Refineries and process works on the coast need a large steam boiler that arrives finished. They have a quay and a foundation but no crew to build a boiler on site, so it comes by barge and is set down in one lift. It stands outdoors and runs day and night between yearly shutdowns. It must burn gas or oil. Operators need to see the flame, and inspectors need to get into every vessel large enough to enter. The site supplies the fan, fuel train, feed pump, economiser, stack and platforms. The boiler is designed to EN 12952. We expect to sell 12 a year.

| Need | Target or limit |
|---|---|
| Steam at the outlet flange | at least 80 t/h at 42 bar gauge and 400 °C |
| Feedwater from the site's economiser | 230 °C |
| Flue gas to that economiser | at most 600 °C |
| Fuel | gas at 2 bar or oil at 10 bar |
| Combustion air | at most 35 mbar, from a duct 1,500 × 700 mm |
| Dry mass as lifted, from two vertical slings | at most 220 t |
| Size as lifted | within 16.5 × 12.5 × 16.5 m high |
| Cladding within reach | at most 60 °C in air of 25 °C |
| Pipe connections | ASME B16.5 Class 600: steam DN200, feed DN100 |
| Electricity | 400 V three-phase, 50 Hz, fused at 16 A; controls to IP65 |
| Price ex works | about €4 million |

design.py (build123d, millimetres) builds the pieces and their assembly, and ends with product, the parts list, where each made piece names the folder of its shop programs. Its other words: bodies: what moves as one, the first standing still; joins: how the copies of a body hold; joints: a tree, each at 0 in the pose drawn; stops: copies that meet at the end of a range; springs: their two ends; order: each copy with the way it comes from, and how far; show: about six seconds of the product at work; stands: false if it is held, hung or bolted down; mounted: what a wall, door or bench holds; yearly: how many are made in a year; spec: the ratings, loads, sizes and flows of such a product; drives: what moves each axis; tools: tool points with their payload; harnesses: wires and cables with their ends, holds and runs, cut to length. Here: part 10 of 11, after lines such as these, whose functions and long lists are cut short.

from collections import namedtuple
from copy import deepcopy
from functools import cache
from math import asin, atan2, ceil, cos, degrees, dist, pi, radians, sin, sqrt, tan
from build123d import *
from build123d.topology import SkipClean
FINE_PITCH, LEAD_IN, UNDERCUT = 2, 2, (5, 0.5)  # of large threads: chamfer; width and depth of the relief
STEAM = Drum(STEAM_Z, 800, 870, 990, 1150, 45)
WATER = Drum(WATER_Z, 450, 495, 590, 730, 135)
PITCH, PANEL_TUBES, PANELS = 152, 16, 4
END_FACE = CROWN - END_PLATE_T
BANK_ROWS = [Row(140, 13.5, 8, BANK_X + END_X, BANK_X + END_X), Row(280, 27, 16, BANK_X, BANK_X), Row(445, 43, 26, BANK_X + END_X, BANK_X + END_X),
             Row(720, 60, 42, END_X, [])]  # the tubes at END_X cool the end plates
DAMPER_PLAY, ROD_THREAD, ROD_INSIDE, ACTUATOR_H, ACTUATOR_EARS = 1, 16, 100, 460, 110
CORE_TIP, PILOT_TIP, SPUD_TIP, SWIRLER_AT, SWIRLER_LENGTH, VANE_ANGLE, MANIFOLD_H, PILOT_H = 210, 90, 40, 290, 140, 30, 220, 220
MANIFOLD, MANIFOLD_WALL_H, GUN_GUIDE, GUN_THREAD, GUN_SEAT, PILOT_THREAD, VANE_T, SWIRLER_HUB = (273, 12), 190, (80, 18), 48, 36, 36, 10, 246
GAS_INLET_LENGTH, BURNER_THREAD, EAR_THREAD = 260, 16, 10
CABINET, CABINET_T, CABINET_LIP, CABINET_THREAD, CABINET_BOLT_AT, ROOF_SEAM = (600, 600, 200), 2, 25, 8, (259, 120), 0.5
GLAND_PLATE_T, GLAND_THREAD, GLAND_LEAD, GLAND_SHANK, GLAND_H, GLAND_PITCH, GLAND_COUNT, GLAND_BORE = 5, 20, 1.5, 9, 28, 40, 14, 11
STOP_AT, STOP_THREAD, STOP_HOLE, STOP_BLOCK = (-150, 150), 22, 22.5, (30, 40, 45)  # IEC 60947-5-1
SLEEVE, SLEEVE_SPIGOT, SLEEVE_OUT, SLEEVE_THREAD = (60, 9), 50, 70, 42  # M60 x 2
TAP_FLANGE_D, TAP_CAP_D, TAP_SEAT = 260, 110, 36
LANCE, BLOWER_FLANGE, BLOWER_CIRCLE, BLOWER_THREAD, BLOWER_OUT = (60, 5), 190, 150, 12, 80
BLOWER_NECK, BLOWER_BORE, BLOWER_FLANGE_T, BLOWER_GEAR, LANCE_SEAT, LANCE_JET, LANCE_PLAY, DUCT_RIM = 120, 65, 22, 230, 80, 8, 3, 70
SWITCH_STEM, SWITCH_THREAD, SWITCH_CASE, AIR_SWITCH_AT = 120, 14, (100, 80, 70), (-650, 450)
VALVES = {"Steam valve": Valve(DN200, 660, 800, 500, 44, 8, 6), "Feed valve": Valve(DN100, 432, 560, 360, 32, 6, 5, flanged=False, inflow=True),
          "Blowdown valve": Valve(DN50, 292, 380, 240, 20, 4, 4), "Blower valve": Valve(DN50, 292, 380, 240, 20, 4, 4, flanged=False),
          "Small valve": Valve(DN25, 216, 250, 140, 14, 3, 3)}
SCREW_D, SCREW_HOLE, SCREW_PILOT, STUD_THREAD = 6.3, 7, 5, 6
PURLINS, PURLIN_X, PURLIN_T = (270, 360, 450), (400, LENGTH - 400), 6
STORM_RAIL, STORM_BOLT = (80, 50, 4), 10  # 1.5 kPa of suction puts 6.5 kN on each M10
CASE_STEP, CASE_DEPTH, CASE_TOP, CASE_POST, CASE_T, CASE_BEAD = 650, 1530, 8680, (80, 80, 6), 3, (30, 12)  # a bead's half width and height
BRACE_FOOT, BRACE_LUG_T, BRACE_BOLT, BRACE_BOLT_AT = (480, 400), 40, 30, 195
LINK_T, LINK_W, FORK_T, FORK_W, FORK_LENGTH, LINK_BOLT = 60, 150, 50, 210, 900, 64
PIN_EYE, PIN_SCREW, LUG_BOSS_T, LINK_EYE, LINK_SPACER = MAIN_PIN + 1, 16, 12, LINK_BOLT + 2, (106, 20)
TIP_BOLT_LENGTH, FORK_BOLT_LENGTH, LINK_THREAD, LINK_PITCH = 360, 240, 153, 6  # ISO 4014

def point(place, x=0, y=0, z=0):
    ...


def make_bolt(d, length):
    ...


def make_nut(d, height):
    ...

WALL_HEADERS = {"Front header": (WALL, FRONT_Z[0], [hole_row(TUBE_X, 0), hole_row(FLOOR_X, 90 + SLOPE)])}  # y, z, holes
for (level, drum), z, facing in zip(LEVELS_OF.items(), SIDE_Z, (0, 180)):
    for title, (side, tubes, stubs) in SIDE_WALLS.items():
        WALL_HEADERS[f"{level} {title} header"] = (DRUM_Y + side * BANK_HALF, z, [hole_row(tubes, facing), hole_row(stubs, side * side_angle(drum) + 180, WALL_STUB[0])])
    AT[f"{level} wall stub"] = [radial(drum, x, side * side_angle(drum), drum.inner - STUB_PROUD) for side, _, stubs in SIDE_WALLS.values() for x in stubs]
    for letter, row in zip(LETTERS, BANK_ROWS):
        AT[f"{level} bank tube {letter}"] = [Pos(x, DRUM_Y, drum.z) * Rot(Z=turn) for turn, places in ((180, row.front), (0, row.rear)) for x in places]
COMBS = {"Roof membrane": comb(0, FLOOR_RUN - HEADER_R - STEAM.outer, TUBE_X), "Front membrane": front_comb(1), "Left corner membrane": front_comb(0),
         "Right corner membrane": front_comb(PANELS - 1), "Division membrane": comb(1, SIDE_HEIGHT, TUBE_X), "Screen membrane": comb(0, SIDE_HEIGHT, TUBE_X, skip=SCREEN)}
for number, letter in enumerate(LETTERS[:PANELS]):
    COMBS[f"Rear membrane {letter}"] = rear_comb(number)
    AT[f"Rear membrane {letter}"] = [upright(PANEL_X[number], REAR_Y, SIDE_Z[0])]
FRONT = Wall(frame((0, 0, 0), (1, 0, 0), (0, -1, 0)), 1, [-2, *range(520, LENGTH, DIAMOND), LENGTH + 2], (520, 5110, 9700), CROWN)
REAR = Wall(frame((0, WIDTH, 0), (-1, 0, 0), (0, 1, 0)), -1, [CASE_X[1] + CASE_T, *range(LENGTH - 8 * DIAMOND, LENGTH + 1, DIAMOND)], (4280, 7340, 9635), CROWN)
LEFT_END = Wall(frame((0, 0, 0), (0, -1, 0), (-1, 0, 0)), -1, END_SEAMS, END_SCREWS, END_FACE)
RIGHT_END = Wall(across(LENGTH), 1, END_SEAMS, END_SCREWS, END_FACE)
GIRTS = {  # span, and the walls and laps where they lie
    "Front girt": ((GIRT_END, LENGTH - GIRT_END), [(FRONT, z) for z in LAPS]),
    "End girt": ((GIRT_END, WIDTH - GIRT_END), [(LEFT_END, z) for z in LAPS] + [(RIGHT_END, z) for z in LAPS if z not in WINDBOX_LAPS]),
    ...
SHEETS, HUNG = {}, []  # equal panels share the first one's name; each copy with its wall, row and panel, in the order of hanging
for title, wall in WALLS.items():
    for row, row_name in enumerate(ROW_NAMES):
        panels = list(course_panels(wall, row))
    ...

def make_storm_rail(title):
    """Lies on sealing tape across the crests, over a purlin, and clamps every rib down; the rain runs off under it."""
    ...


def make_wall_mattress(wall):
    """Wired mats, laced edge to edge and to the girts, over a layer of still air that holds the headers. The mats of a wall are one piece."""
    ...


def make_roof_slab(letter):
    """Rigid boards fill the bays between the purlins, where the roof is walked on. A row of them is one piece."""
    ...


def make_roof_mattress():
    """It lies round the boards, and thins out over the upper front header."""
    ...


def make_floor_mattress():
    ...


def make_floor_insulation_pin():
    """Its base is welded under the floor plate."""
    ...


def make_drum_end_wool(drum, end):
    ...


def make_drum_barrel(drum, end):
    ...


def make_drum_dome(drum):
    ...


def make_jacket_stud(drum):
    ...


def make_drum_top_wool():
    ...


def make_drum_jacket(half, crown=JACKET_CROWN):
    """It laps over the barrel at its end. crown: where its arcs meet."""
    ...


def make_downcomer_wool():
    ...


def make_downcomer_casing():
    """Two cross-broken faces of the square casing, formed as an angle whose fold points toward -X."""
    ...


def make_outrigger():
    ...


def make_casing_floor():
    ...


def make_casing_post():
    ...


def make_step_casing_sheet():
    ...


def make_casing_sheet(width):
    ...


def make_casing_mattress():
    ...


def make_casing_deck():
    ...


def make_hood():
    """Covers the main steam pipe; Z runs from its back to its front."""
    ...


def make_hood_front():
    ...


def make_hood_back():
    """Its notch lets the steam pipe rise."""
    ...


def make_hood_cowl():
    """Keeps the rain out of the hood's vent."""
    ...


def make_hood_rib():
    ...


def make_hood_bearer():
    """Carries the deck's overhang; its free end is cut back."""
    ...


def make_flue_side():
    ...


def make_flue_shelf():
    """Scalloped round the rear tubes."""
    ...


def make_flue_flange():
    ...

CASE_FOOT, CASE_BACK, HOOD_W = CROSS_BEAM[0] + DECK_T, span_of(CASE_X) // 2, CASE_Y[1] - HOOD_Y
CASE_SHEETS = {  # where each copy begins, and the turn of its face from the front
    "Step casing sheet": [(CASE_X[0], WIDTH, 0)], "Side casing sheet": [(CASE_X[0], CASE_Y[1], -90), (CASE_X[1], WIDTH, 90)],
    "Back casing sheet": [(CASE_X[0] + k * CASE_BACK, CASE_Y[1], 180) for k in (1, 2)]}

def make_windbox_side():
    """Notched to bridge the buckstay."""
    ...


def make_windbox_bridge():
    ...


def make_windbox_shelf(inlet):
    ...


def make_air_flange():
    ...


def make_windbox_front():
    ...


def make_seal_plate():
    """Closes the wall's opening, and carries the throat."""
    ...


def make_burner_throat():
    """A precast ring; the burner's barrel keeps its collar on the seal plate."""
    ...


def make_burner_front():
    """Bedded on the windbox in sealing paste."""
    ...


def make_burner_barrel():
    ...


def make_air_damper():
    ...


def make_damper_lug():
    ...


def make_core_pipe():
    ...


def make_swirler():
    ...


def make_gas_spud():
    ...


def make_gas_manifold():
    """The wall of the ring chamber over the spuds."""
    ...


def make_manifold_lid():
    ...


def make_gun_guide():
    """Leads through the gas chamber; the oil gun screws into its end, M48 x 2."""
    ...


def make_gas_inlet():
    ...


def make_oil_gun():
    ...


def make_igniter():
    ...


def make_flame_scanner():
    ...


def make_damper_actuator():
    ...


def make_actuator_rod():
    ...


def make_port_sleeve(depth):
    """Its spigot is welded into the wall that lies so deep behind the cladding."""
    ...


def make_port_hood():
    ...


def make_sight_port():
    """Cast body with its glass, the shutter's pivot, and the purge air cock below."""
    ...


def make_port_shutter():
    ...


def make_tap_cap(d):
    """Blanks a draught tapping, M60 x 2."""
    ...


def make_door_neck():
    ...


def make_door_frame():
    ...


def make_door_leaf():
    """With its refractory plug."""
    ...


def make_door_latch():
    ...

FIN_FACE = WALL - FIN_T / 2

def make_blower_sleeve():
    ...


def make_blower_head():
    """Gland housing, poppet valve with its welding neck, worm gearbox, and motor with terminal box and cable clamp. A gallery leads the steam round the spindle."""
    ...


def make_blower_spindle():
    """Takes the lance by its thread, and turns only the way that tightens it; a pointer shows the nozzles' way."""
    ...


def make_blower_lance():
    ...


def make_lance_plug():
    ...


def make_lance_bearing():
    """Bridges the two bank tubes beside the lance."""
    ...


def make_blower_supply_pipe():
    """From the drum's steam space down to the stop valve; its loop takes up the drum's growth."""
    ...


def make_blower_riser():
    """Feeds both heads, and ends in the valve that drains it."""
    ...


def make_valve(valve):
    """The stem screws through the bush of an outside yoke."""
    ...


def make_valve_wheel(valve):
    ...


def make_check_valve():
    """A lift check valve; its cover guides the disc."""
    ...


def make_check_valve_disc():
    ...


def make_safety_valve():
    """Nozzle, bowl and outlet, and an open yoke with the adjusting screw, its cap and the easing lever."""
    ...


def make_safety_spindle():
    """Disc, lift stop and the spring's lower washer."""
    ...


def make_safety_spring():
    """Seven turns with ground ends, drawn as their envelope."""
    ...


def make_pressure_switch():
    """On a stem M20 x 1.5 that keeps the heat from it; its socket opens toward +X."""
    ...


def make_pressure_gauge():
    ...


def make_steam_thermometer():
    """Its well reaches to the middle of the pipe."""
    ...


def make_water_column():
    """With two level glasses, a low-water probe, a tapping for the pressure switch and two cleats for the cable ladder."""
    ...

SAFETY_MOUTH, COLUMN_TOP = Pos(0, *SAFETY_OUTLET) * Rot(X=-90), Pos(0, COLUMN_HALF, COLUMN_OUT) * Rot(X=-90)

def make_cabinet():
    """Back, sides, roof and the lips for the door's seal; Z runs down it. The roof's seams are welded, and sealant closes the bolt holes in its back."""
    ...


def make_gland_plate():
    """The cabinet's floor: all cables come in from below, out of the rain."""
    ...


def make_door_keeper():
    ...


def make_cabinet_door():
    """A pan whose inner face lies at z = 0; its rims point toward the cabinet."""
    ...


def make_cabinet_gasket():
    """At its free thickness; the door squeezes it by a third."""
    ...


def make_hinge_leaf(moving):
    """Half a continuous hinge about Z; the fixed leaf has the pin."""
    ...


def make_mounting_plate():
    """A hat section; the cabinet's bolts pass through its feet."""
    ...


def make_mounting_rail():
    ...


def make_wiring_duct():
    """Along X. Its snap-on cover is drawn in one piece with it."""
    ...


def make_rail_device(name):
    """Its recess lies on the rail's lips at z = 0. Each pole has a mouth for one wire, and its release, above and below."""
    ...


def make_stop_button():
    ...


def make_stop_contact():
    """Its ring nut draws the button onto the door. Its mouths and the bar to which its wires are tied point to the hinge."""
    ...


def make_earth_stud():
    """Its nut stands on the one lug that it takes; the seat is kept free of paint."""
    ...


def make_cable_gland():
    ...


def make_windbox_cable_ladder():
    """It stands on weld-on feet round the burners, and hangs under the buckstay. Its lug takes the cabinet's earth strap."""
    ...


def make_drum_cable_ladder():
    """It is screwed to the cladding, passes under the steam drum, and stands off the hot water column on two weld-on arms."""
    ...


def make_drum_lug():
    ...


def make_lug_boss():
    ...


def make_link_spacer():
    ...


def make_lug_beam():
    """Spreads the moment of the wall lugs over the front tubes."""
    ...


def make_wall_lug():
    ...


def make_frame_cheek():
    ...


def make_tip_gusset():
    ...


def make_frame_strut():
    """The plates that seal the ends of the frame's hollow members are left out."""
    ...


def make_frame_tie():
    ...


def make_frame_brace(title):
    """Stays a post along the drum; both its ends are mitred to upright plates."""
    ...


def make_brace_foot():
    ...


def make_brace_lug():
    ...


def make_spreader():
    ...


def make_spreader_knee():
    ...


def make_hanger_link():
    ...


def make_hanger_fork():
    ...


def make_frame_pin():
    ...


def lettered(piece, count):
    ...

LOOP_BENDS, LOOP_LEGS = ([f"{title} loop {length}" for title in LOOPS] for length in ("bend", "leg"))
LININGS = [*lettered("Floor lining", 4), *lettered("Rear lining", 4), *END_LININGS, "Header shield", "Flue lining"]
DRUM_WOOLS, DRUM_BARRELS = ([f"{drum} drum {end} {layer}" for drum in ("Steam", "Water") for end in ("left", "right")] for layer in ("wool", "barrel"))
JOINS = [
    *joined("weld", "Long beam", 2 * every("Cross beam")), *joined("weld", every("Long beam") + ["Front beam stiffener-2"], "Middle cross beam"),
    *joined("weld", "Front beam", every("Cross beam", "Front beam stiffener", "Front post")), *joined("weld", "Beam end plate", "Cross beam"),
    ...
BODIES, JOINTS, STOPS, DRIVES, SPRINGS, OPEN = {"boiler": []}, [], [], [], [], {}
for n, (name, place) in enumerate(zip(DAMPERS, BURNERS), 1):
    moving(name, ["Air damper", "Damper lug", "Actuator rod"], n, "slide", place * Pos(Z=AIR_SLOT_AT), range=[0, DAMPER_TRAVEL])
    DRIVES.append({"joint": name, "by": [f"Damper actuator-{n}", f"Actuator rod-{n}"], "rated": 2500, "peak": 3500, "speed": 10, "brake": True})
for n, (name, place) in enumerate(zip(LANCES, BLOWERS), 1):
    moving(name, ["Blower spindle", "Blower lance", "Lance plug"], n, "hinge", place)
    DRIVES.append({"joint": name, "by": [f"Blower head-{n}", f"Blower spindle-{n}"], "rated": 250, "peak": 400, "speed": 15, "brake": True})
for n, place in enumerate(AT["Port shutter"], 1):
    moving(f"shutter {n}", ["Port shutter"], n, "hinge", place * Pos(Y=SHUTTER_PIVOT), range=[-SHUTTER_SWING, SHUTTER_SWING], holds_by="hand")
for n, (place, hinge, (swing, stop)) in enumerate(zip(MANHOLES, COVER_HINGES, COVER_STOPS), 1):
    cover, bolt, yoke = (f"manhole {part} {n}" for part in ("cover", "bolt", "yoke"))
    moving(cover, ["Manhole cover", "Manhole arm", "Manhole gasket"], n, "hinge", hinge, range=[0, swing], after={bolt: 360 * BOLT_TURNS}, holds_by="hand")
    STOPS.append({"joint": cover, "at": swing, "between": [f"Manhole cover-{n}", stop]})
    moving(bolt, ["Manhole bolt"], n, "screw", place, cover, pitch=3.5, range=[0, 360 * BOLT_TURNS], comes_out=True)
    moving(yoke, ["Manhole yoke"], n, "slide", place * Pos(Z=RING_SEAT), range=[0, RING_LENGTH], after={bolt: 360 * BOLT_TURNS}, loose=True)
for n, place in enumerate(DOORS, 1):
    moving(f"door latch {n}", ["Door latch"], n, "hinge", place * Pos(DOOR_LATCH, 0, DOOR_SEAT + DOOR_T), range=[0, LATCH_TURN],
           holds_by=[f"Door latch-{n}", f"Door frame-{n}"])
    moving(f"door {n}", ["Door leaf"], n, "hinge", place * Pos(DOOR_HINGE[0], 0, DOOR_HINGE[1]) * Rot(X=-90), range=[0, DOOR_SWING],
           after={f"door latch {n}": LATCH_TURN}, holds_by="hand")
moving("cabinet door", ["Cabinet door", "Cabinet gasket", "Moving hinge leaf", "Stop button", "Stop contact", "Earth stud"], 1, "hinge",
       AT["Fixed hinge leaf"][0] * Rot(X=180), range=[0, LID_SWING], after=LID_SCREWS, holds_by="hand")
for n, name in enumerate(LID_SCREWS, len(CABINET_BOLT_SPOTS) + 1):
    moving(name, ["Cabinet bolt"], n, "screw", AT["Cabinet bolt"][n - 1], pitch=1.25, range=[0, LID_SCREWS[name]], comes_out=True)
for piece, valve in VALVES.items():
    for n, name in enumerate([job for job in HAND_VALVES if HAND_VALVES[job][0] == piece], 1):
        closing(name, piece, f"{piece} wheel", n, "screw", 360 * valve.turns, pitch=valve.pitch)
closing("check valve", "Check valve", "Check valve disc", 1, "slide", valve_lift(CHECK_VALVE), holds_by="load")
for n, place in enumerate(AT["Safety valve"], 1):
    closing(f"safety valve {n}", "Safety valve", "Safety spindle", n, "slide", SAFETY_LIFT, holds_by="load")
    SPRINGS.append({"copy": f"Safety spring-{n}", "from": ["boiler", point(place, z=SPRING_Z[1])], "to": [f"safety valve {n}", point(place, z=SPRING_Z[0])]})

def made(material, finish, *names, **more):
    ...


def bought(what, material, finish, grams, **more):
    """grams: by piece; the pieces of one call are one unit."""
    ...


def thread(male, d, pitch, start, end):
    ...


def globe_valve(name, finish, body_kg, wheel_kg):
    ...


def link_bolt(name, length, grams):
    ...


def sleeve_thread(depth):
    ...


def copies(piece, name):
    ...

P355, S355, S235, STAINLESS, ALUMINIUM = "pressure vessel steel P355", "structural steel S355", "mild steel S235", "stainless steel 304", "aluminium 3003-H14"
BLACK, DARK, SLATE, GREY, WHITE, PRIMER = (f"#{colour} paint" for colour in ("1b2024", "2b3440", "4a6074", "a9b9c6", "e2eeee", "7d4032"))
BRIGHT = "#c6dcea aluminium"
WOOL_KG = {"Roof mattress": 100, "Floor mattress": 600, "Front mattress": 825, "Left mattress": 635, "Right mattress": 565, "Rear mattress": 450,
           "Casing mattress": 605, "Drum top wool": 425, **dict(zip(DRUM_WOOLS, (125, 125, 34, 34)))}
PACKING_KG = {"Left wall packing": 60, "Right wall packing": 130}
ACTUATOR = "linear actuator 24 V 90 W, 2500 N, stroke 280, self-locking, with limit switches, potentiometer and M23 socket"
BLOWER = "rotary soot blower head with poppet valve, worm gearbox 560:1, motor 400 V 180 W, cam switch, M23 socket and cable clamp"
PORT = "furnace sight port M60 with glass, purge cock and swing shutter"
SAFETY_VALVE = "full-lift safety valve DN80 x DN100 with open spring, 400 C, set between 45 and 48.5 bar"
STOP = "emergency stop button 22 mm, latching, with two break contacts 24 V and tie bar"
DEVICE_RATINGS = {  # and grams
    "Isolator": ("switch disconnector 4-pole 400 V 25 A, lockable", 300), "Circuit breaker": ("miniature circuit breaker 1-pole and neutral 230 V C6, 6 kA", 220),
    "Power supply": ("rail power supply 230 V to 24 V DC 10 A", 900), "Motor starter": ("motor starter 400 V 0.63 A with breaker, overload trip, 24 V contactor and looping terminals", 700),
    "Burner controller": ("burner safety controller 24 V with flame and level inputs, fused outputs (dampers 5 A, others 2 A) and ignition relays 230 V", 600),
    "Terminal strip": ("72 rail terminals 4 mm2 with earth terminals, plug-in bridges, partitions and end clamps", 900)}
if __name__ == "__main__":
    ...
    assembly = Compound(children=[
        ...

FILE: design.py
        *copies(make_storm_rail("Outer"), "Outer storm rail"),  # Outer storm rail
        *copies(make_storm_rail("Middle"), "Middle storm rail"),  # Middle storm rail
        *copies(make_bolt(STORM_BOLT, 100), "Storm bolt"),  # Storm bolt
        *copies(make_wall_mattress(FRONT), "Front mattress"),  # Front mattress
        *copies(make_wall_mattress(LEFT_END), "Left mattress"),  # Left mattress
        *copies(make_wall_mattress(RIGHT_END), "Right mattress"),  # Right mattress
        *copies(make_wall_mattress(REAR), "Rear mattress"),  # Rear mattress
        *copies(make_roof_slab("A"), "Roof slab A"),  # Roof slab A
        *copies(make_roof_slab("B"), "Roof slab B"),  # Roof slab B
        *copies(make_roof_mattress(), "Roof mattress"),  # Roof mattress
        *copies(make_floor_mattress(), "Floor mattress"),  # Floor mattress
        *copies(make_floor_insulation_pin(), "Floor insulation pin"),  # Floor insulation pin
        *copies(make_bolt(STUD_THREAD, 16), "Dome screw"),  # Dome screw
        *copies(make_drum_dome(STEAM), "Steam drum dome"),  # Steam drum dome
        *copies(make_drum_end_wool(STEAM, 0), "Steam drum left wool"),  # Steam drum left wool
        *copies(make_drum_barrel(STEAM, 0), "Steam drum left barrel"),  # Steam drum left barrel
        *copies(make_drum_end_wool(STEAM, 1), "Steam drum right wool"),  # Steam drum right wool
        *copies(make_drum_barrel(STEAM, 1), "Steam drum right barrel"),  # Steam drum right barrel
        *copies(make_jacket_stud(STEAM), "Steam jacket stud"),  # Steam jacket stud
        *copies(make_drum_dome(WATER), "Water drum dome"),  # Water drum dome
        *copies(make_drum_end_wool(WATER, 0), "Water drum left wool"),  # Water drum left wool
        *copies(make_drum_barrel(WATER, 0), "Water drum left barrel"),  # Water drum left barrel
        *copies(make_drum_end_wool(WATER, 1), "Water drum right wool"),  # Water drum right wool
        *copies(make_drum_barrel(WATER, 1), "Water drum right barrel"),  # Water drum right barrel
        *copies(make_jacket_stud(WATER), "Water jacket stud"),  # Water jacket stud
        *copies(make_drum_top_wool(), "Drum top wool"),  # Drum top wool
        *copies(make_drum_jacket(0), "Left drum jacket"),  # Left drum jacket
        *copies(make_drum_jacket(1), "Right drum jacket"),  # Right drum jacket
        *copies(make_downcomer_wool(), "Downcomer wool"),  # Downcomer wool
        *copies(make_downcomer_casing(), "Downcomer casing"),  # Downcomer casing
        *copies(make_outrigger(), "Outrigger"),  # Outrigger
        *copies(make_casing_floor(), "Casing floor"),  # Casing floor
        *copies(make_casing_mattress(), "Casing mattress"),  # Casing mattress
        *copies(make_casing_deck(), "Casing deck"),  # Casing deck
        *copies(make_casing_post(), "Casing post"),  # Casing post
        *copies(make_step_casing_sheet(), "Step casing sheet"),  # Step casing sheet
        *copies(make_casing_sheet(CASE_DEPTH), "Side casing sheet"),  # Side casing sheet
        *copies(make_casing_sheet(CASE_BACK), "Back casing sheet"),  # Back casing sheet
        *copies(make_hood(), "Hood"),  # Hood
        *copies(make_hood_front(), "Hood front"),  # Hood front
        *copies(make_hood_back(), "Hood back"),  # Hood back
        *copies(make_hood_cowl(), "Hood cowl"),  # Hood cowl
        *copies(make_hood_rib(), "Hood rib"),  # Hood rib
        *copies(make_hood_bearer(), "Hood bearer"),  # Hood bearer
        *copies(make_flue_side(), "Flue side"),  # Flue side
        *copies(make_flue_shelf(), "Flue shelf"),  # Flue shelf
        *copies(make_flue_flange(), "Flue flange"),  # Flue flange
        *copies(make_windbox_side(), "Windbox side"),  # Windbox side
        *copies(make_windbox_bridge(), "Windbox bridge"),  # Windbox bridge
        *copies(make_windbox_shelf(False), "Windbox floor"),  # Windbox floor
        *copies(make_windbox_shelf(True), "Windbox top"),  # Windbox top
        *copies(make_air_flange(), "Air flange"),  # Air flange
        *copies(make_windbox_front(), "Windbox front"),  # Windbox front
        *copies(make_burner_throat(), "Burner throat"),  # Burner throat
        *copies(make_burner_barrel(), "Burner barrel"),  # Burner barrel
        *copies(make_gas_manifold(), "Gas manifold"),  # Gas manifold
        *copies(make_gun_guide(), "Gun guide"),  # Gun guide
        *copies(make_manifold_lid(), "Manifold lid"),  # Manifold lid
        *copies(make_burner_front(), "Burner front"),  # Burner front
        *copies(make_air_damper(), "Air damper"),  # Air damper
        *copies(make_damper_lug(), "Damper lug"),  # Damper lug
        *copies(make_actuator_rod(), "Actuator rod"),  # Actuator rod
        *copies(make_core_pipe(), "Core pipe"),  # Core pipe
        *copies(make_swirler(), "Swirler"),  # Swirler
        *copies(make_seal_plate(), "Seal plate"),  # Seal plate
        *copies(make_gas_spud(), "Gas spud"),  # Gas spud
        *copies(make_bolt(BURNER_THREAD, 40), "Burner bolt"),  # Burner bolt
        *copies(make_gas_inlet(), "Gas inlet"),  # Gas inlet
        *copies(make_oil_gun(), "Oil gun"),  # Oil gun
        *copies(make_igniter(), "Igniter"),  # Igniter
        *copies(make_flame_scanner(), "Flame scanner"),  # Flame scanner
        *copies(make_damper_actuator(), "Damper actuator"),  # Damper actuator
        *copies(make_bolt(EAR_THREAD, 30), "Actuator screw"),  # Actuator screw
        *copies(make_port_sleeve(FIN_FACE), "Front port sleeve"),  # Front port sleeve
        *copies(make_port_sleeve(END_FACE), "End port sleeve"),  # End port sleeve
        *copies(make_port_hood(), "Port hood"),  # Port hood
        *copies(make_sight_port(), "Sight port"),  # Sight port
        *copies(make_port_shutter(), "Port shutter"),  # Port shutter
        *copies(make_tap_cap(TAP_FLANGE_D), "Tap flange"),  # Tap flange
        *copies(make_tap_cap(TAP_CAP_D), "Tap cap"),  # Tap cap
        *copies(make_door_neck(), "Door neck"),  # Door neck
        *copies(make_door_frame(), "Door frame"),  # Door frame
        *copies(make_door_leaf(), "Door leaf"),  # Door leaf
        *copies(make_door_latch(), "Door latch"),  # Door latch
        *copies(make_blower_supply_pipe(), "Blower supply pipe"),  # Blower supply pipe
        *copies(make_blower_riser(), "Blower riser"),  # Blower riser
        *copies(make_blower_sleeve(), "Blower sleeve"),  # Blower sleeve
        *copies(make_blower_head(), "Blower head"),  # Blower head
        *copies(make_blower_spindle(), "Blower spindle"),  # Blower spindle
        *copies(make_bolt(BLOWER_THREAD, 40), "Blower bolt"),  # Blower bolt
        *copies(make_blower_lance(), "Blower lance"),  # Blower lance
        *copies(make_lance_plug(), "Lance plug"),  # Lance plug
        *copies(make_lance_bearing(), "Lance bearing"),  # Lance bearing
        *copies(make_valve(VALVES["Steam valve"]), "Steam valve"),  # Steam valve
        *copies(make_valve_wheel(VALVES["Steam valve"]), "Steam valve wheel"),  # Steam valve wheel
        *copies(make_valve(VALVES["Feed valve"]), "Feed valve"),  # Feed valve
        *copies(make_valve_wheel(VALVES["Feed valve"]), "Feed valve wheel"),  # Feed valve wheel
        *copies(make_valve(VALVES["Blowdown valve"]), "Blowdown valve"),  # Blowdown valve
        *copies(make_valve_wheel(VALVES["Blowdown valve"]), "Blowdown valve wheel"),  # Blowdown valve wheel
        *copies(make_valve(VALVES["Blower valve"]), "Blower valve"),  # Blower valve
        *copies(make_valve_wheel(VALVES["Blower valve"]), "Blower valve wheel"),  # Blower valve wheel
        *copies(make_valve(VALVES["Small valve"]), "Small valve"),  # Small valve
        *copies(make_valve_wheel(VALVES["Small valve"]), "Small valve wheel"),  # Small valve wheel
        *copies(make_check_valve(), "Check valve"),  # Check valve
        *copies(make_check_valve_disc(), "Check valve disc"),  # Check valve disc
        *copies(make_safety_valve(), "Safety valve"),  # Safety valve
        *copies(make_safety_spindle(), "Safety spindle"),  # Safety spindle
        *copies(make_safety_spring(), "Safety spring"),  # Safety spring
        *copies(make_pressure_gauge(), "Pressure gauge"),  # Pressure gauge
        *copies(make_steam_thermometer(), "Steam thermometer"),  # Steam thermometer
        *copies(make_water_column(), "Water column"),  # Water column
        *copies(make_pressure_switch(), "Steam pressure switch"),  # Steam pressure switch
        *copies(make_pressure_switch(), "Air pressure switch"),  # Air pressure switch
        *copies(make_cabinet(), "Cabinet"),  # Cabinet
        *copies(make_gland_plate(), "Gland plate"),  # Gland plate
        *copies(make_door_keeper(), "Door keeper"),  # Door keeper
        *copies(make_earth_stud(), "Earth stud"),  # Earth stud
        *copies(make_cabinet_door(), "Cabinet door"),  # Cabinet door
        *copies(make_cabinet_gasket(), "Cabinet gasket"),  # Cabinet gasket
        *copies(make_hinge_leaf(0), "Fixed hinge leaf"),  # Fixed hinge leaf
        *copies(make_hinge_leaf(1), "Moving hinge leaf"),  # Moving hinge leaf
        *copies(make_stop_button(), "Stop button"),  # Stop button
        *copies(make_stop_contact(), "Stop contact"),  # Stop contact
        *copies(make_mounting_plate(), "Mounting plate"),  # Mounting plate
        *copies(make_bolt(CABINET_THREAD, 20), "Cabinet bolt"),  # Cabinet bolt
        *copies(make_mounting_rail(), "Mounting rail"),  # Mounting rail
        *copies(make_cable_gland(), "Cable gland"),  # Cable gland
        *copies(make_rail_device("Isolator"), "Isolator"),  # Isolator
        *copies(make_rail_device("Circuit breaker"), "Circuit breaker"),  # Circuit breaker
        *copies(make_rail_device("Power supply"), "Power supply"),  # Power supply
        *copies(make_rail_device("Burner controller"), "Burner controller"),  # Burner controller
        *copies(make_rail_device("Motor starter"), "Motor starter"),  # Motor starter
        *copies(make_rail_device("Terminal strip"), "Terminal strip"),  # Terminal strip
        *copies(make_wiring_duct(), "Wiring duct"),  # Wiring duct
        *copies(make_windbox_cable_ladder(), "Windbox cable ladder"),  # Windbox cable ladder
        *copies(make_drum_cable_ladder(), "Drum cable ladder"),  # Drum cable ladder
        *copies(make_drum_lug(), "Drum lug"),  # Drum lug
        *copies(make_frame_pin(), "Frame pin"),  # Frame pin
        *copies(make_lug_beam(), "Lug beam"),  # Lug beam
        *copies(make_bolt(PIN_SCREW, 45), "Pin screw"),  # Pin screw
        *copies(make_lug_boss(), "Lug boss"),  # Lug boss
        *copies(make_link_spacer(), "Link spacer"),  # Link spacer
        *copies(make_wall_lug(), "Wall lug"),  # Wall lug
        *copies(make_frame_cheek(), "Frame cheek"),  # Frame cheek
        *copies(make_tip_gusset(), "Tip gusset"),  # Tip gusset
        *copies(make_frame_strut(), "Frame strut"),  # Frame strut
        *copies(make_frame_tie(), "Frame tie"),  # Frame tie
        *copies(make_frame_brace("Left"), "Left frame brace"),  # Left frame brace
        *copies(make_frame_brace("Right"), "Right frame brace"),  # Right frame brace
        *copies(make_brace_foot(), "Brace foot"),  # Brace foot
        *copies(make_brace_lug(), "Brace lug"),  # Brace lug
        *copies(make_bolt(BRACE_BOLT, 70), "Brace bolt"),  # Brace bolt
        *copies(make_spreader(), "Spreader"),  # Spreader
        *copies(make_spreader_knee(), "Spreader knee"),  # Spreader knee
        *copies(make_hanger_link(), "Hanger link"),  # Hanger link
        *copies(make_hanger_fork(), "Hanger fork"),  # Hanger fork
        *copies(make_bolt(LINK_BOLT, TIP_BOLT_LENGTH), "Tip bolt"),  # Tip bolt
        *copies(make_bolt(LINK_BOLT, FORK_BOLT_LENGTH), "Fork bolt"),  # Fork bolt
        *copies(make_nut(LINK_BOLT, LINK_BOLT), "Link nut"),  # Link nut
    ])

product = {
    "name": "Packaged D-type water-tube boiler",
    "yearly": 12,
    "pieces": {
        **made(S355, BLACK, "Cross beam", "Middle cross beam", "Web stiffener", "Long beam", "Front beam", "Front beam stiffener", "Front post", "Middle post",
               "Floor bearer", "Saddle", "Outrigger"),
        **made(S355, DARK, "Beam end plate"),
        **made(P355, PRIMER, *lettered("Steam drum course", 4), *lettered("Water drum course", 4), "Steam drum head", "Water drum head", "Downcomer",
               *WALL_HEADERS, "Upper front header", "Front wall tube", "Side wall tube", "Lower wall stub", "Upper wall stub",
               "Floor plate", *lettered("Rear membrane", PANELS), "Division seal bar", "Rear seal bar", "Left lower header", "Left upper header", "Right lower header", "Right upper header",
               *lettered("Left end plate", 3), *lettered("Right end plate", 3), "Header cap", "End wall tube", "Scallop bar",
               "Lower inner opening tube", "Lower outer opening tube", "Upper inner opening tube", "Upper outer opening tube",
               "Front superheater header", "Rear superheater header", "Superheater cap", "Header cradle", "Drain link",
               "Header inlet pipe", "Header outlet pipe", "Steam riser"),

        **made(P355, PRIMER, "Floor tube", "Roof tube", "Straight bank tube", *lettered("Lower bank tube", len(BANK_ROWS)), *lettered("Upper bank tube", len(BANK_ROWS)),
               set=True),
        **made("pressure vessel steel 13CrMo4-5", PRIMER, *[name for name in COMBS if not name.startswith("Rear")]),  # their fins are bare to the fire
        **made(P355, "steel", "Diaphragm"), **made(STAINLESS, "stainless steel", *LOOP_BENDS, *LOOP_LEGS),
        **made(P355, DARK, "Level stub", "Auxiliary nozzle", "Vent nozzle", "Sample nozzle", "Service nozzle", "Safety valve stub", "Steam stub", "Feed stub",
               "Gauge stub", "Blowdown stub", "Manhole ring", "Manhole cover", "Header nipple", "Main steam pipe", "Valve pipe", "Door neck", "Blower sleeve",
               "Gas manifold", "Manifold lid", "Gas inlet", "Level plug", "Relief stub", "Drain pipe", "Spray pipe", "Blower stub", "Blower supply pipe",
               "Blower riser"),
        **made(P355, GREY, "Crossover pipe", "Saturated steam pipe", "Air vent stub", "Drum lug", "Brace lug"),
        **made(P355, DARK, "Gun guide", threads=thread(False, GUN_THREAD, 2, MANIFOLD_H - GUN_SEAT, MANIFOLD_H)),
        **made(P355, DARK, "Front port sleeve", threads=sleeve_thread(FIN_FACE)), **made(P355, DARK, "End port sleeve", threads=sleeve_thread(END_FACE)),
        **made(S355, DARK, "Tap flange", "Tap cap", threads=thread(False, SLEEVE[0], 2, -TAP_SEAT, -UNDERCUT[0])),
        **made(S355, DARK, "Manhole arm", "Manhole lug", "Manhole yoke", "Lug beam", "Wall lug"), **made(S355, "steel", "Manhole pin"),
        **made(S355, SLATE, "Front tie bar", "End tie bar", "Rear tie bar", "Front buckstay", "Rear buckstay", "End buckstay", "Buckstay doubler",
               "Long buckstay clip", "End buckstay clip", "Corner plate", "Hanger fork"),
        **made(S235, PRIMER, *GIRTS, *lettered("Purlin", len(PURLINS)), "Casing post", "Steam jacket stud", "Water jacket stud"),
        **made(ALUMINIUM, BRIGHT, *SHEETS, "Downcomer casing", "Steam drum dome", "Water drum dome"),
        **made(ALUMINIUM, BRIGHT, *DRUM_BARRELS, "Left drum jacket", "Right drum jacket", flexible=True),
        **made(ALUMINIUM, "#a3adbd paint", "Name plate"), **made(ALUMINIUM, WHITE, "Chafing plate"), **made(ALUMINIUM, DARK, "Drip rail"),
        **made(S235, BLACK, "Casing floor", "Casing deck", "Hood bearer", "Hood cowl", "Hood rib"), **made(S235, "#3d4345 paint", "Hood", "Hood front", "Hood back"),
        **made(S235, "#c3cbd6 paint", *CASE_SHEETS), **made(S355, DARK, "Port hood"),
        **made(S235, SLATE, "Flue side", "Flue shelf", "Flue flange", "Windbox side", "Windbox bridge", "Windbox floor", "Windbox top", "Air flange",
               "Windbox front", "Seal plate", "Burner front"),
        **made(S235, "steel", "Belly plate", "Apron plate", "Baffle lip", "Baffle end", "Cyclone", "Cyclone inlet", "Cyclone deck", "Vortex breaker", "Dry box",
               "Dry box end", "Feed elbow", "Dosing elbow", "Skimmer elbow", "Feed sparger", "Service sparger", "Sparger end plate", "Sparger bracket"),
        **made(STAINLESS, "stainless steel", "Burner barrel", "Air damper", "Damper lug", "Core pipe", "Swirler", "Gas spud", "Earthing boss"),
        **made("stainless steel 310", "stainless steel", "Blower lance", "Lance plug", "Lance bearing", "Loop spacer"),
        **made(S235, GREY, "Cabinet", "Gland plate", "Door keeper", "Cabinet door"),
        **made("galvanised steel DX51D", "zinc steel", "Mounting plate"),
        **made("ceramic fibre board", "#eeeae0 ceramic", "Roof slab A", "Roof slab B", "Corner lining"),
        **made("castable refractory ceramic", "#d8cdb4 ceramic", "Burner throat", *LININGS),
        **made(S355, GREY, "Frame cheek", "Tip gusset", "Frame strut", "Frame tie", "Left frame brace", "Right frame brace", "Brace foot", "Spreader", "Spreader knee",
               "Hanger link", "Link spacer", "Lug boss", "Outer storm rail", "Middle storm rail"),
        **made("alloy steel 42CrMo4", "steel", "Frame pin"),
        **{name: {"bought": f"wired mineral wool felt 100 kg/m3, cut as {name.lower()}", "material": "mineral wool felt", "finish": "#c9b777 felt",
                  "grams": 1000 * kg} for name, kg in WOOL_KG.items()},
        **bought("butt-welding elbow DN200 x 12.5, 90 degrees, long radius, ASME B16.9", "steel", GREY, {"Steam elbow": 30500}),
        **bought("disc-spring pipe support 9 kN, travel 50, with sliding saddle DN200", "steel", GREY, {"Pipe support": 18000}),
        **{name: {"bought": f"trapezoid roofing sheet 35/162.5 x 1, 1300 cover, 6660 long, with {holes} drilled as it is laid", "material": ALUMINIUM, "finish": BRIGHT,
                  "grams": 28500} for name, holes in (("Roof sheet A", "three holes"), ("Roof sheet B", "one hole"))},
        **bought("insulation hanger 8 x 102 with weld-on base and washer 80", "steel", "steel", {"Floor insulation pin": 195}),
        **bought("silica aerogel felt 200 kg/m3, 650 C, cut as downcomer wool", "silica aerogel felt", "#eeeae0 felt", {"Downcomer wool": 102000}),
        **bought("graphite manhole gasket 406 x 305 x 4", "graphite", "#303030 plastic", {"Manhole gasket": 120}),
        **bought("steam-atomising oil gun 38 MW, 1400 long", STAINLESS, "stainless steel", {"Oil gun": 16000}, threads=thread(True, 48, 2, 0, -30)),
        **bought("high-energy igniter 230 V 150 W, socket M12 S-coded", STAINLESS, "stainless steel", {"Igniter": 7000}, threads=thread(True, 36, 2, 0, -18)),
        **bought("UV flame scanner 24 V 6 W, socket M12", "aluminium", "#2f5f9e paint", {"Flame scanner": 1800}, threads=thread(True, 36, 2, 0, -18)),
        **bought(ACTUATOR, "aluminium", "#2f5f9e paint", {"Damper actuator": 7000}),
        **bought(ACTUATOR, "steel", "chrome", {"Actuator rod": 1300}, threads=thread(True, ROD_THREAD, 2, 0, -18)),
        **{name: {"bought": what, "material": "PA6", "finish": "#c8c8c4 plastic", "grams": grams} for name, (what, grams) in DEVICE_RATINGS.items()},
        **bought("DIN rail TH35-7.5, 470 long", "steel", "zinc steel", {"Mounting rail": 170}),
        **bought("self-adhesive slotted wiring duct 40 x 60 with cover, 450 long", "PC-ABS V0", "#8d9296 plastic", {"Wiring duct": 190}),
        **bought("marine cable ladder 100 and 150 wide with slotted rungs, 12 m, with weld-on feet, hangers and earth lug", STAINLESS, "stainless steel", {"Windbox cable ladder": 24400}),
        **bought("marine cable ladder 100 and 150 wide with slotted rungs, 9 m, with wall brackets and weld-on arms", STAINLESS, "stainless steel", {"Drum cable ladder": 16800}),
        **bought("weld-on continuous hinge 540 x 48 x 2", "steel", GREY, {"Fixed hinge leaf": 400, "Moving hinge leaf": 280}),
        **bought("polyurethane foam door gasket 596 x 620, 24 x 6, foamed in place", "foam", "black rubber", {"Cabinet gasket": 50}),
        **bought("EMC cable gland M20 x 1.5, 7 to 13, IP68", "brass", "nickel", {"Cable gland": 35}, threads=thread(True, GLAND_THREAD, GLAND_LEAD, 0, -GLAND_SHANK)),
        **bought("weld-on earth stud M6 with nut and toothed washer", "steel", "steel", {"Earth stud": 15}),
        **bought(STOP, "PA6", "red plastic", {"Stop button": 40}, threads=thread(True, STOP_THREAD, 1, 0, -16)),
        **bought(STOP, "PA6", "black plastic", {"Stop contact": 40}, threads=thread(False, STOP_THREAD, 1, 0, -18)),
        **{name: {"bought": f"pressure switch 24 V, {span}, IP65, socket M12", "material": "aluminium", "finish": "#2f5f9e paint", "grams": 900,
                  "threads": thread(True, GLAND_THREAD, GLAND_LEAD, 0, -SWITCH_THREAD)}
           for name, span in (("Steam pressure switch", "10 to 63 bar"), ("Air pressure switch", "5 to 50 mbar"))},
        **bought(PORT, "cast iron", DARK, {"Sight port": 17000}, threads=thread(False, SLEEVE[0], 2, 0, SLEEVE_THREAD + 4)),
        **bought(PORT, "steel", WHITE, {"Port shutter": 900}),
        **bought("boiler access door 450 with refractory plug, rope seal and latch", "steel", DARK, {"Door frame": 30000, "Door leaf": 70000, "Door latch": 1200}),
        **bought(BLOWER, "steel", "#2f5f9e paint", {"Blower head": 75000}),
        **bought(BLOWER, "stainless steel 420", "stainless steel", {"Blower spindle": 5500}, threads=thread(False, LANCE[0], 2, 20, LANCE_SEAT)),
        **globe_valve("Steam valve", GREY, 420, 25), **globe_valve("Feed valve", GREY, 95, 8), **globe_valve("Blowdown valve", DARK, 28, 3),
        **globe_valve("Blower valve", DARK, 24, 3), **globe_valve("Small valve", GREY, 8, 1),
        **bought("lift check valve DN100 Class 600, one end flanged", "steel", GREY, {"Check valve": 90000, "Check valve disc": 2000}),
        **bought(SAFETY_VALVE, "steel", GREY, {"Safety valve": 95000, "Safety spindle": 4000, "Safety spring": 3200}),
        **bought("weld-in spray nozzle DN25 for an attemperator, 5 t/h", "steel", "steel", {"Spray nozzle": 2200}),
        **bought("dial thermometer 160, 0 to 500 C, with weld-in thermowell", "steel", "stainless steel", {"Steam thermometer": 2000}),
        **bought("pressure gauge 250, 0 to 100 bar, with siphon", "steel", "stainless steel", {"Pressure gauge": 6000}),
        **bought("water column with two level glasses and low-water probe 24 V, socket M12", "steel", DARK, {"Water column": 95000},
                 threads=[{"male": False, "d": GLAND_THREAD, "pitch": GLAND_LEAD, "from": point(COLUMN_TOP), "to": point(COLUMN_TOP, z=-20)}]),
        **link_bolt("Tip bolt", TIP_BOLT_LENGTH, 11500), **link_bolt("Fork bolt", FORK_BOLT_LENGTH, 8500),
        **bought("all-metal lock nut M64, class 8", "steel", "zinc steel", {"Link nut": 2300}, threads=thread(False, LINK_BOLT, LINK_PITCH, 0, LINK_BOLT)),
        **bought("chevron vane pack 3000 x 560 x 150", STAINLESS, "stainless steel", {"Steam dryer": 125000}),
        **{name: {"bought": f"high-temperature wool felt 128 kg/m3, 1400 C, cut as {name.lower()}", "material": "mineral wool felt", "finish": "#eeeae0 felt",
                  "grams": 1000 * kg} for name, kg in PACKING_KG.items()},
        **{name: {"bought": standard} for name, standard in {
            "Saddle bolt": "ISO4017 M36x80", "Manhole bolt": "ISO4017 M30x200", "Corner bolt": "ISO4017 M30x80", "Corner nut": "ISO4032 M30",
            "Brace bolt": "ISO4017 M30x70", "Storm bolt": "ISO4017 M10x100", "Burner bolt": "ISO4017 M16x40",
            "Actuator screw": "ISO4017 M10x30", "Cabinet bolt": "ISO4017 M8x20", "Blower bolt": "ISO4017 M12x40",
            "Dome screw": "ISO4017 M6x16", "Pin screw": "ISO4017 M16x45",
            "Lap screw": "TAPPING 6.3x19"}.items()},
    },
    "bodies": BODIES,
    "joins": JOINS,
    "joints": JOINTS,
    "stops": STOPS,
    "springs": SPRINGS,
    "drives": DRIVES,  # their brake is a self-locking screw or worm
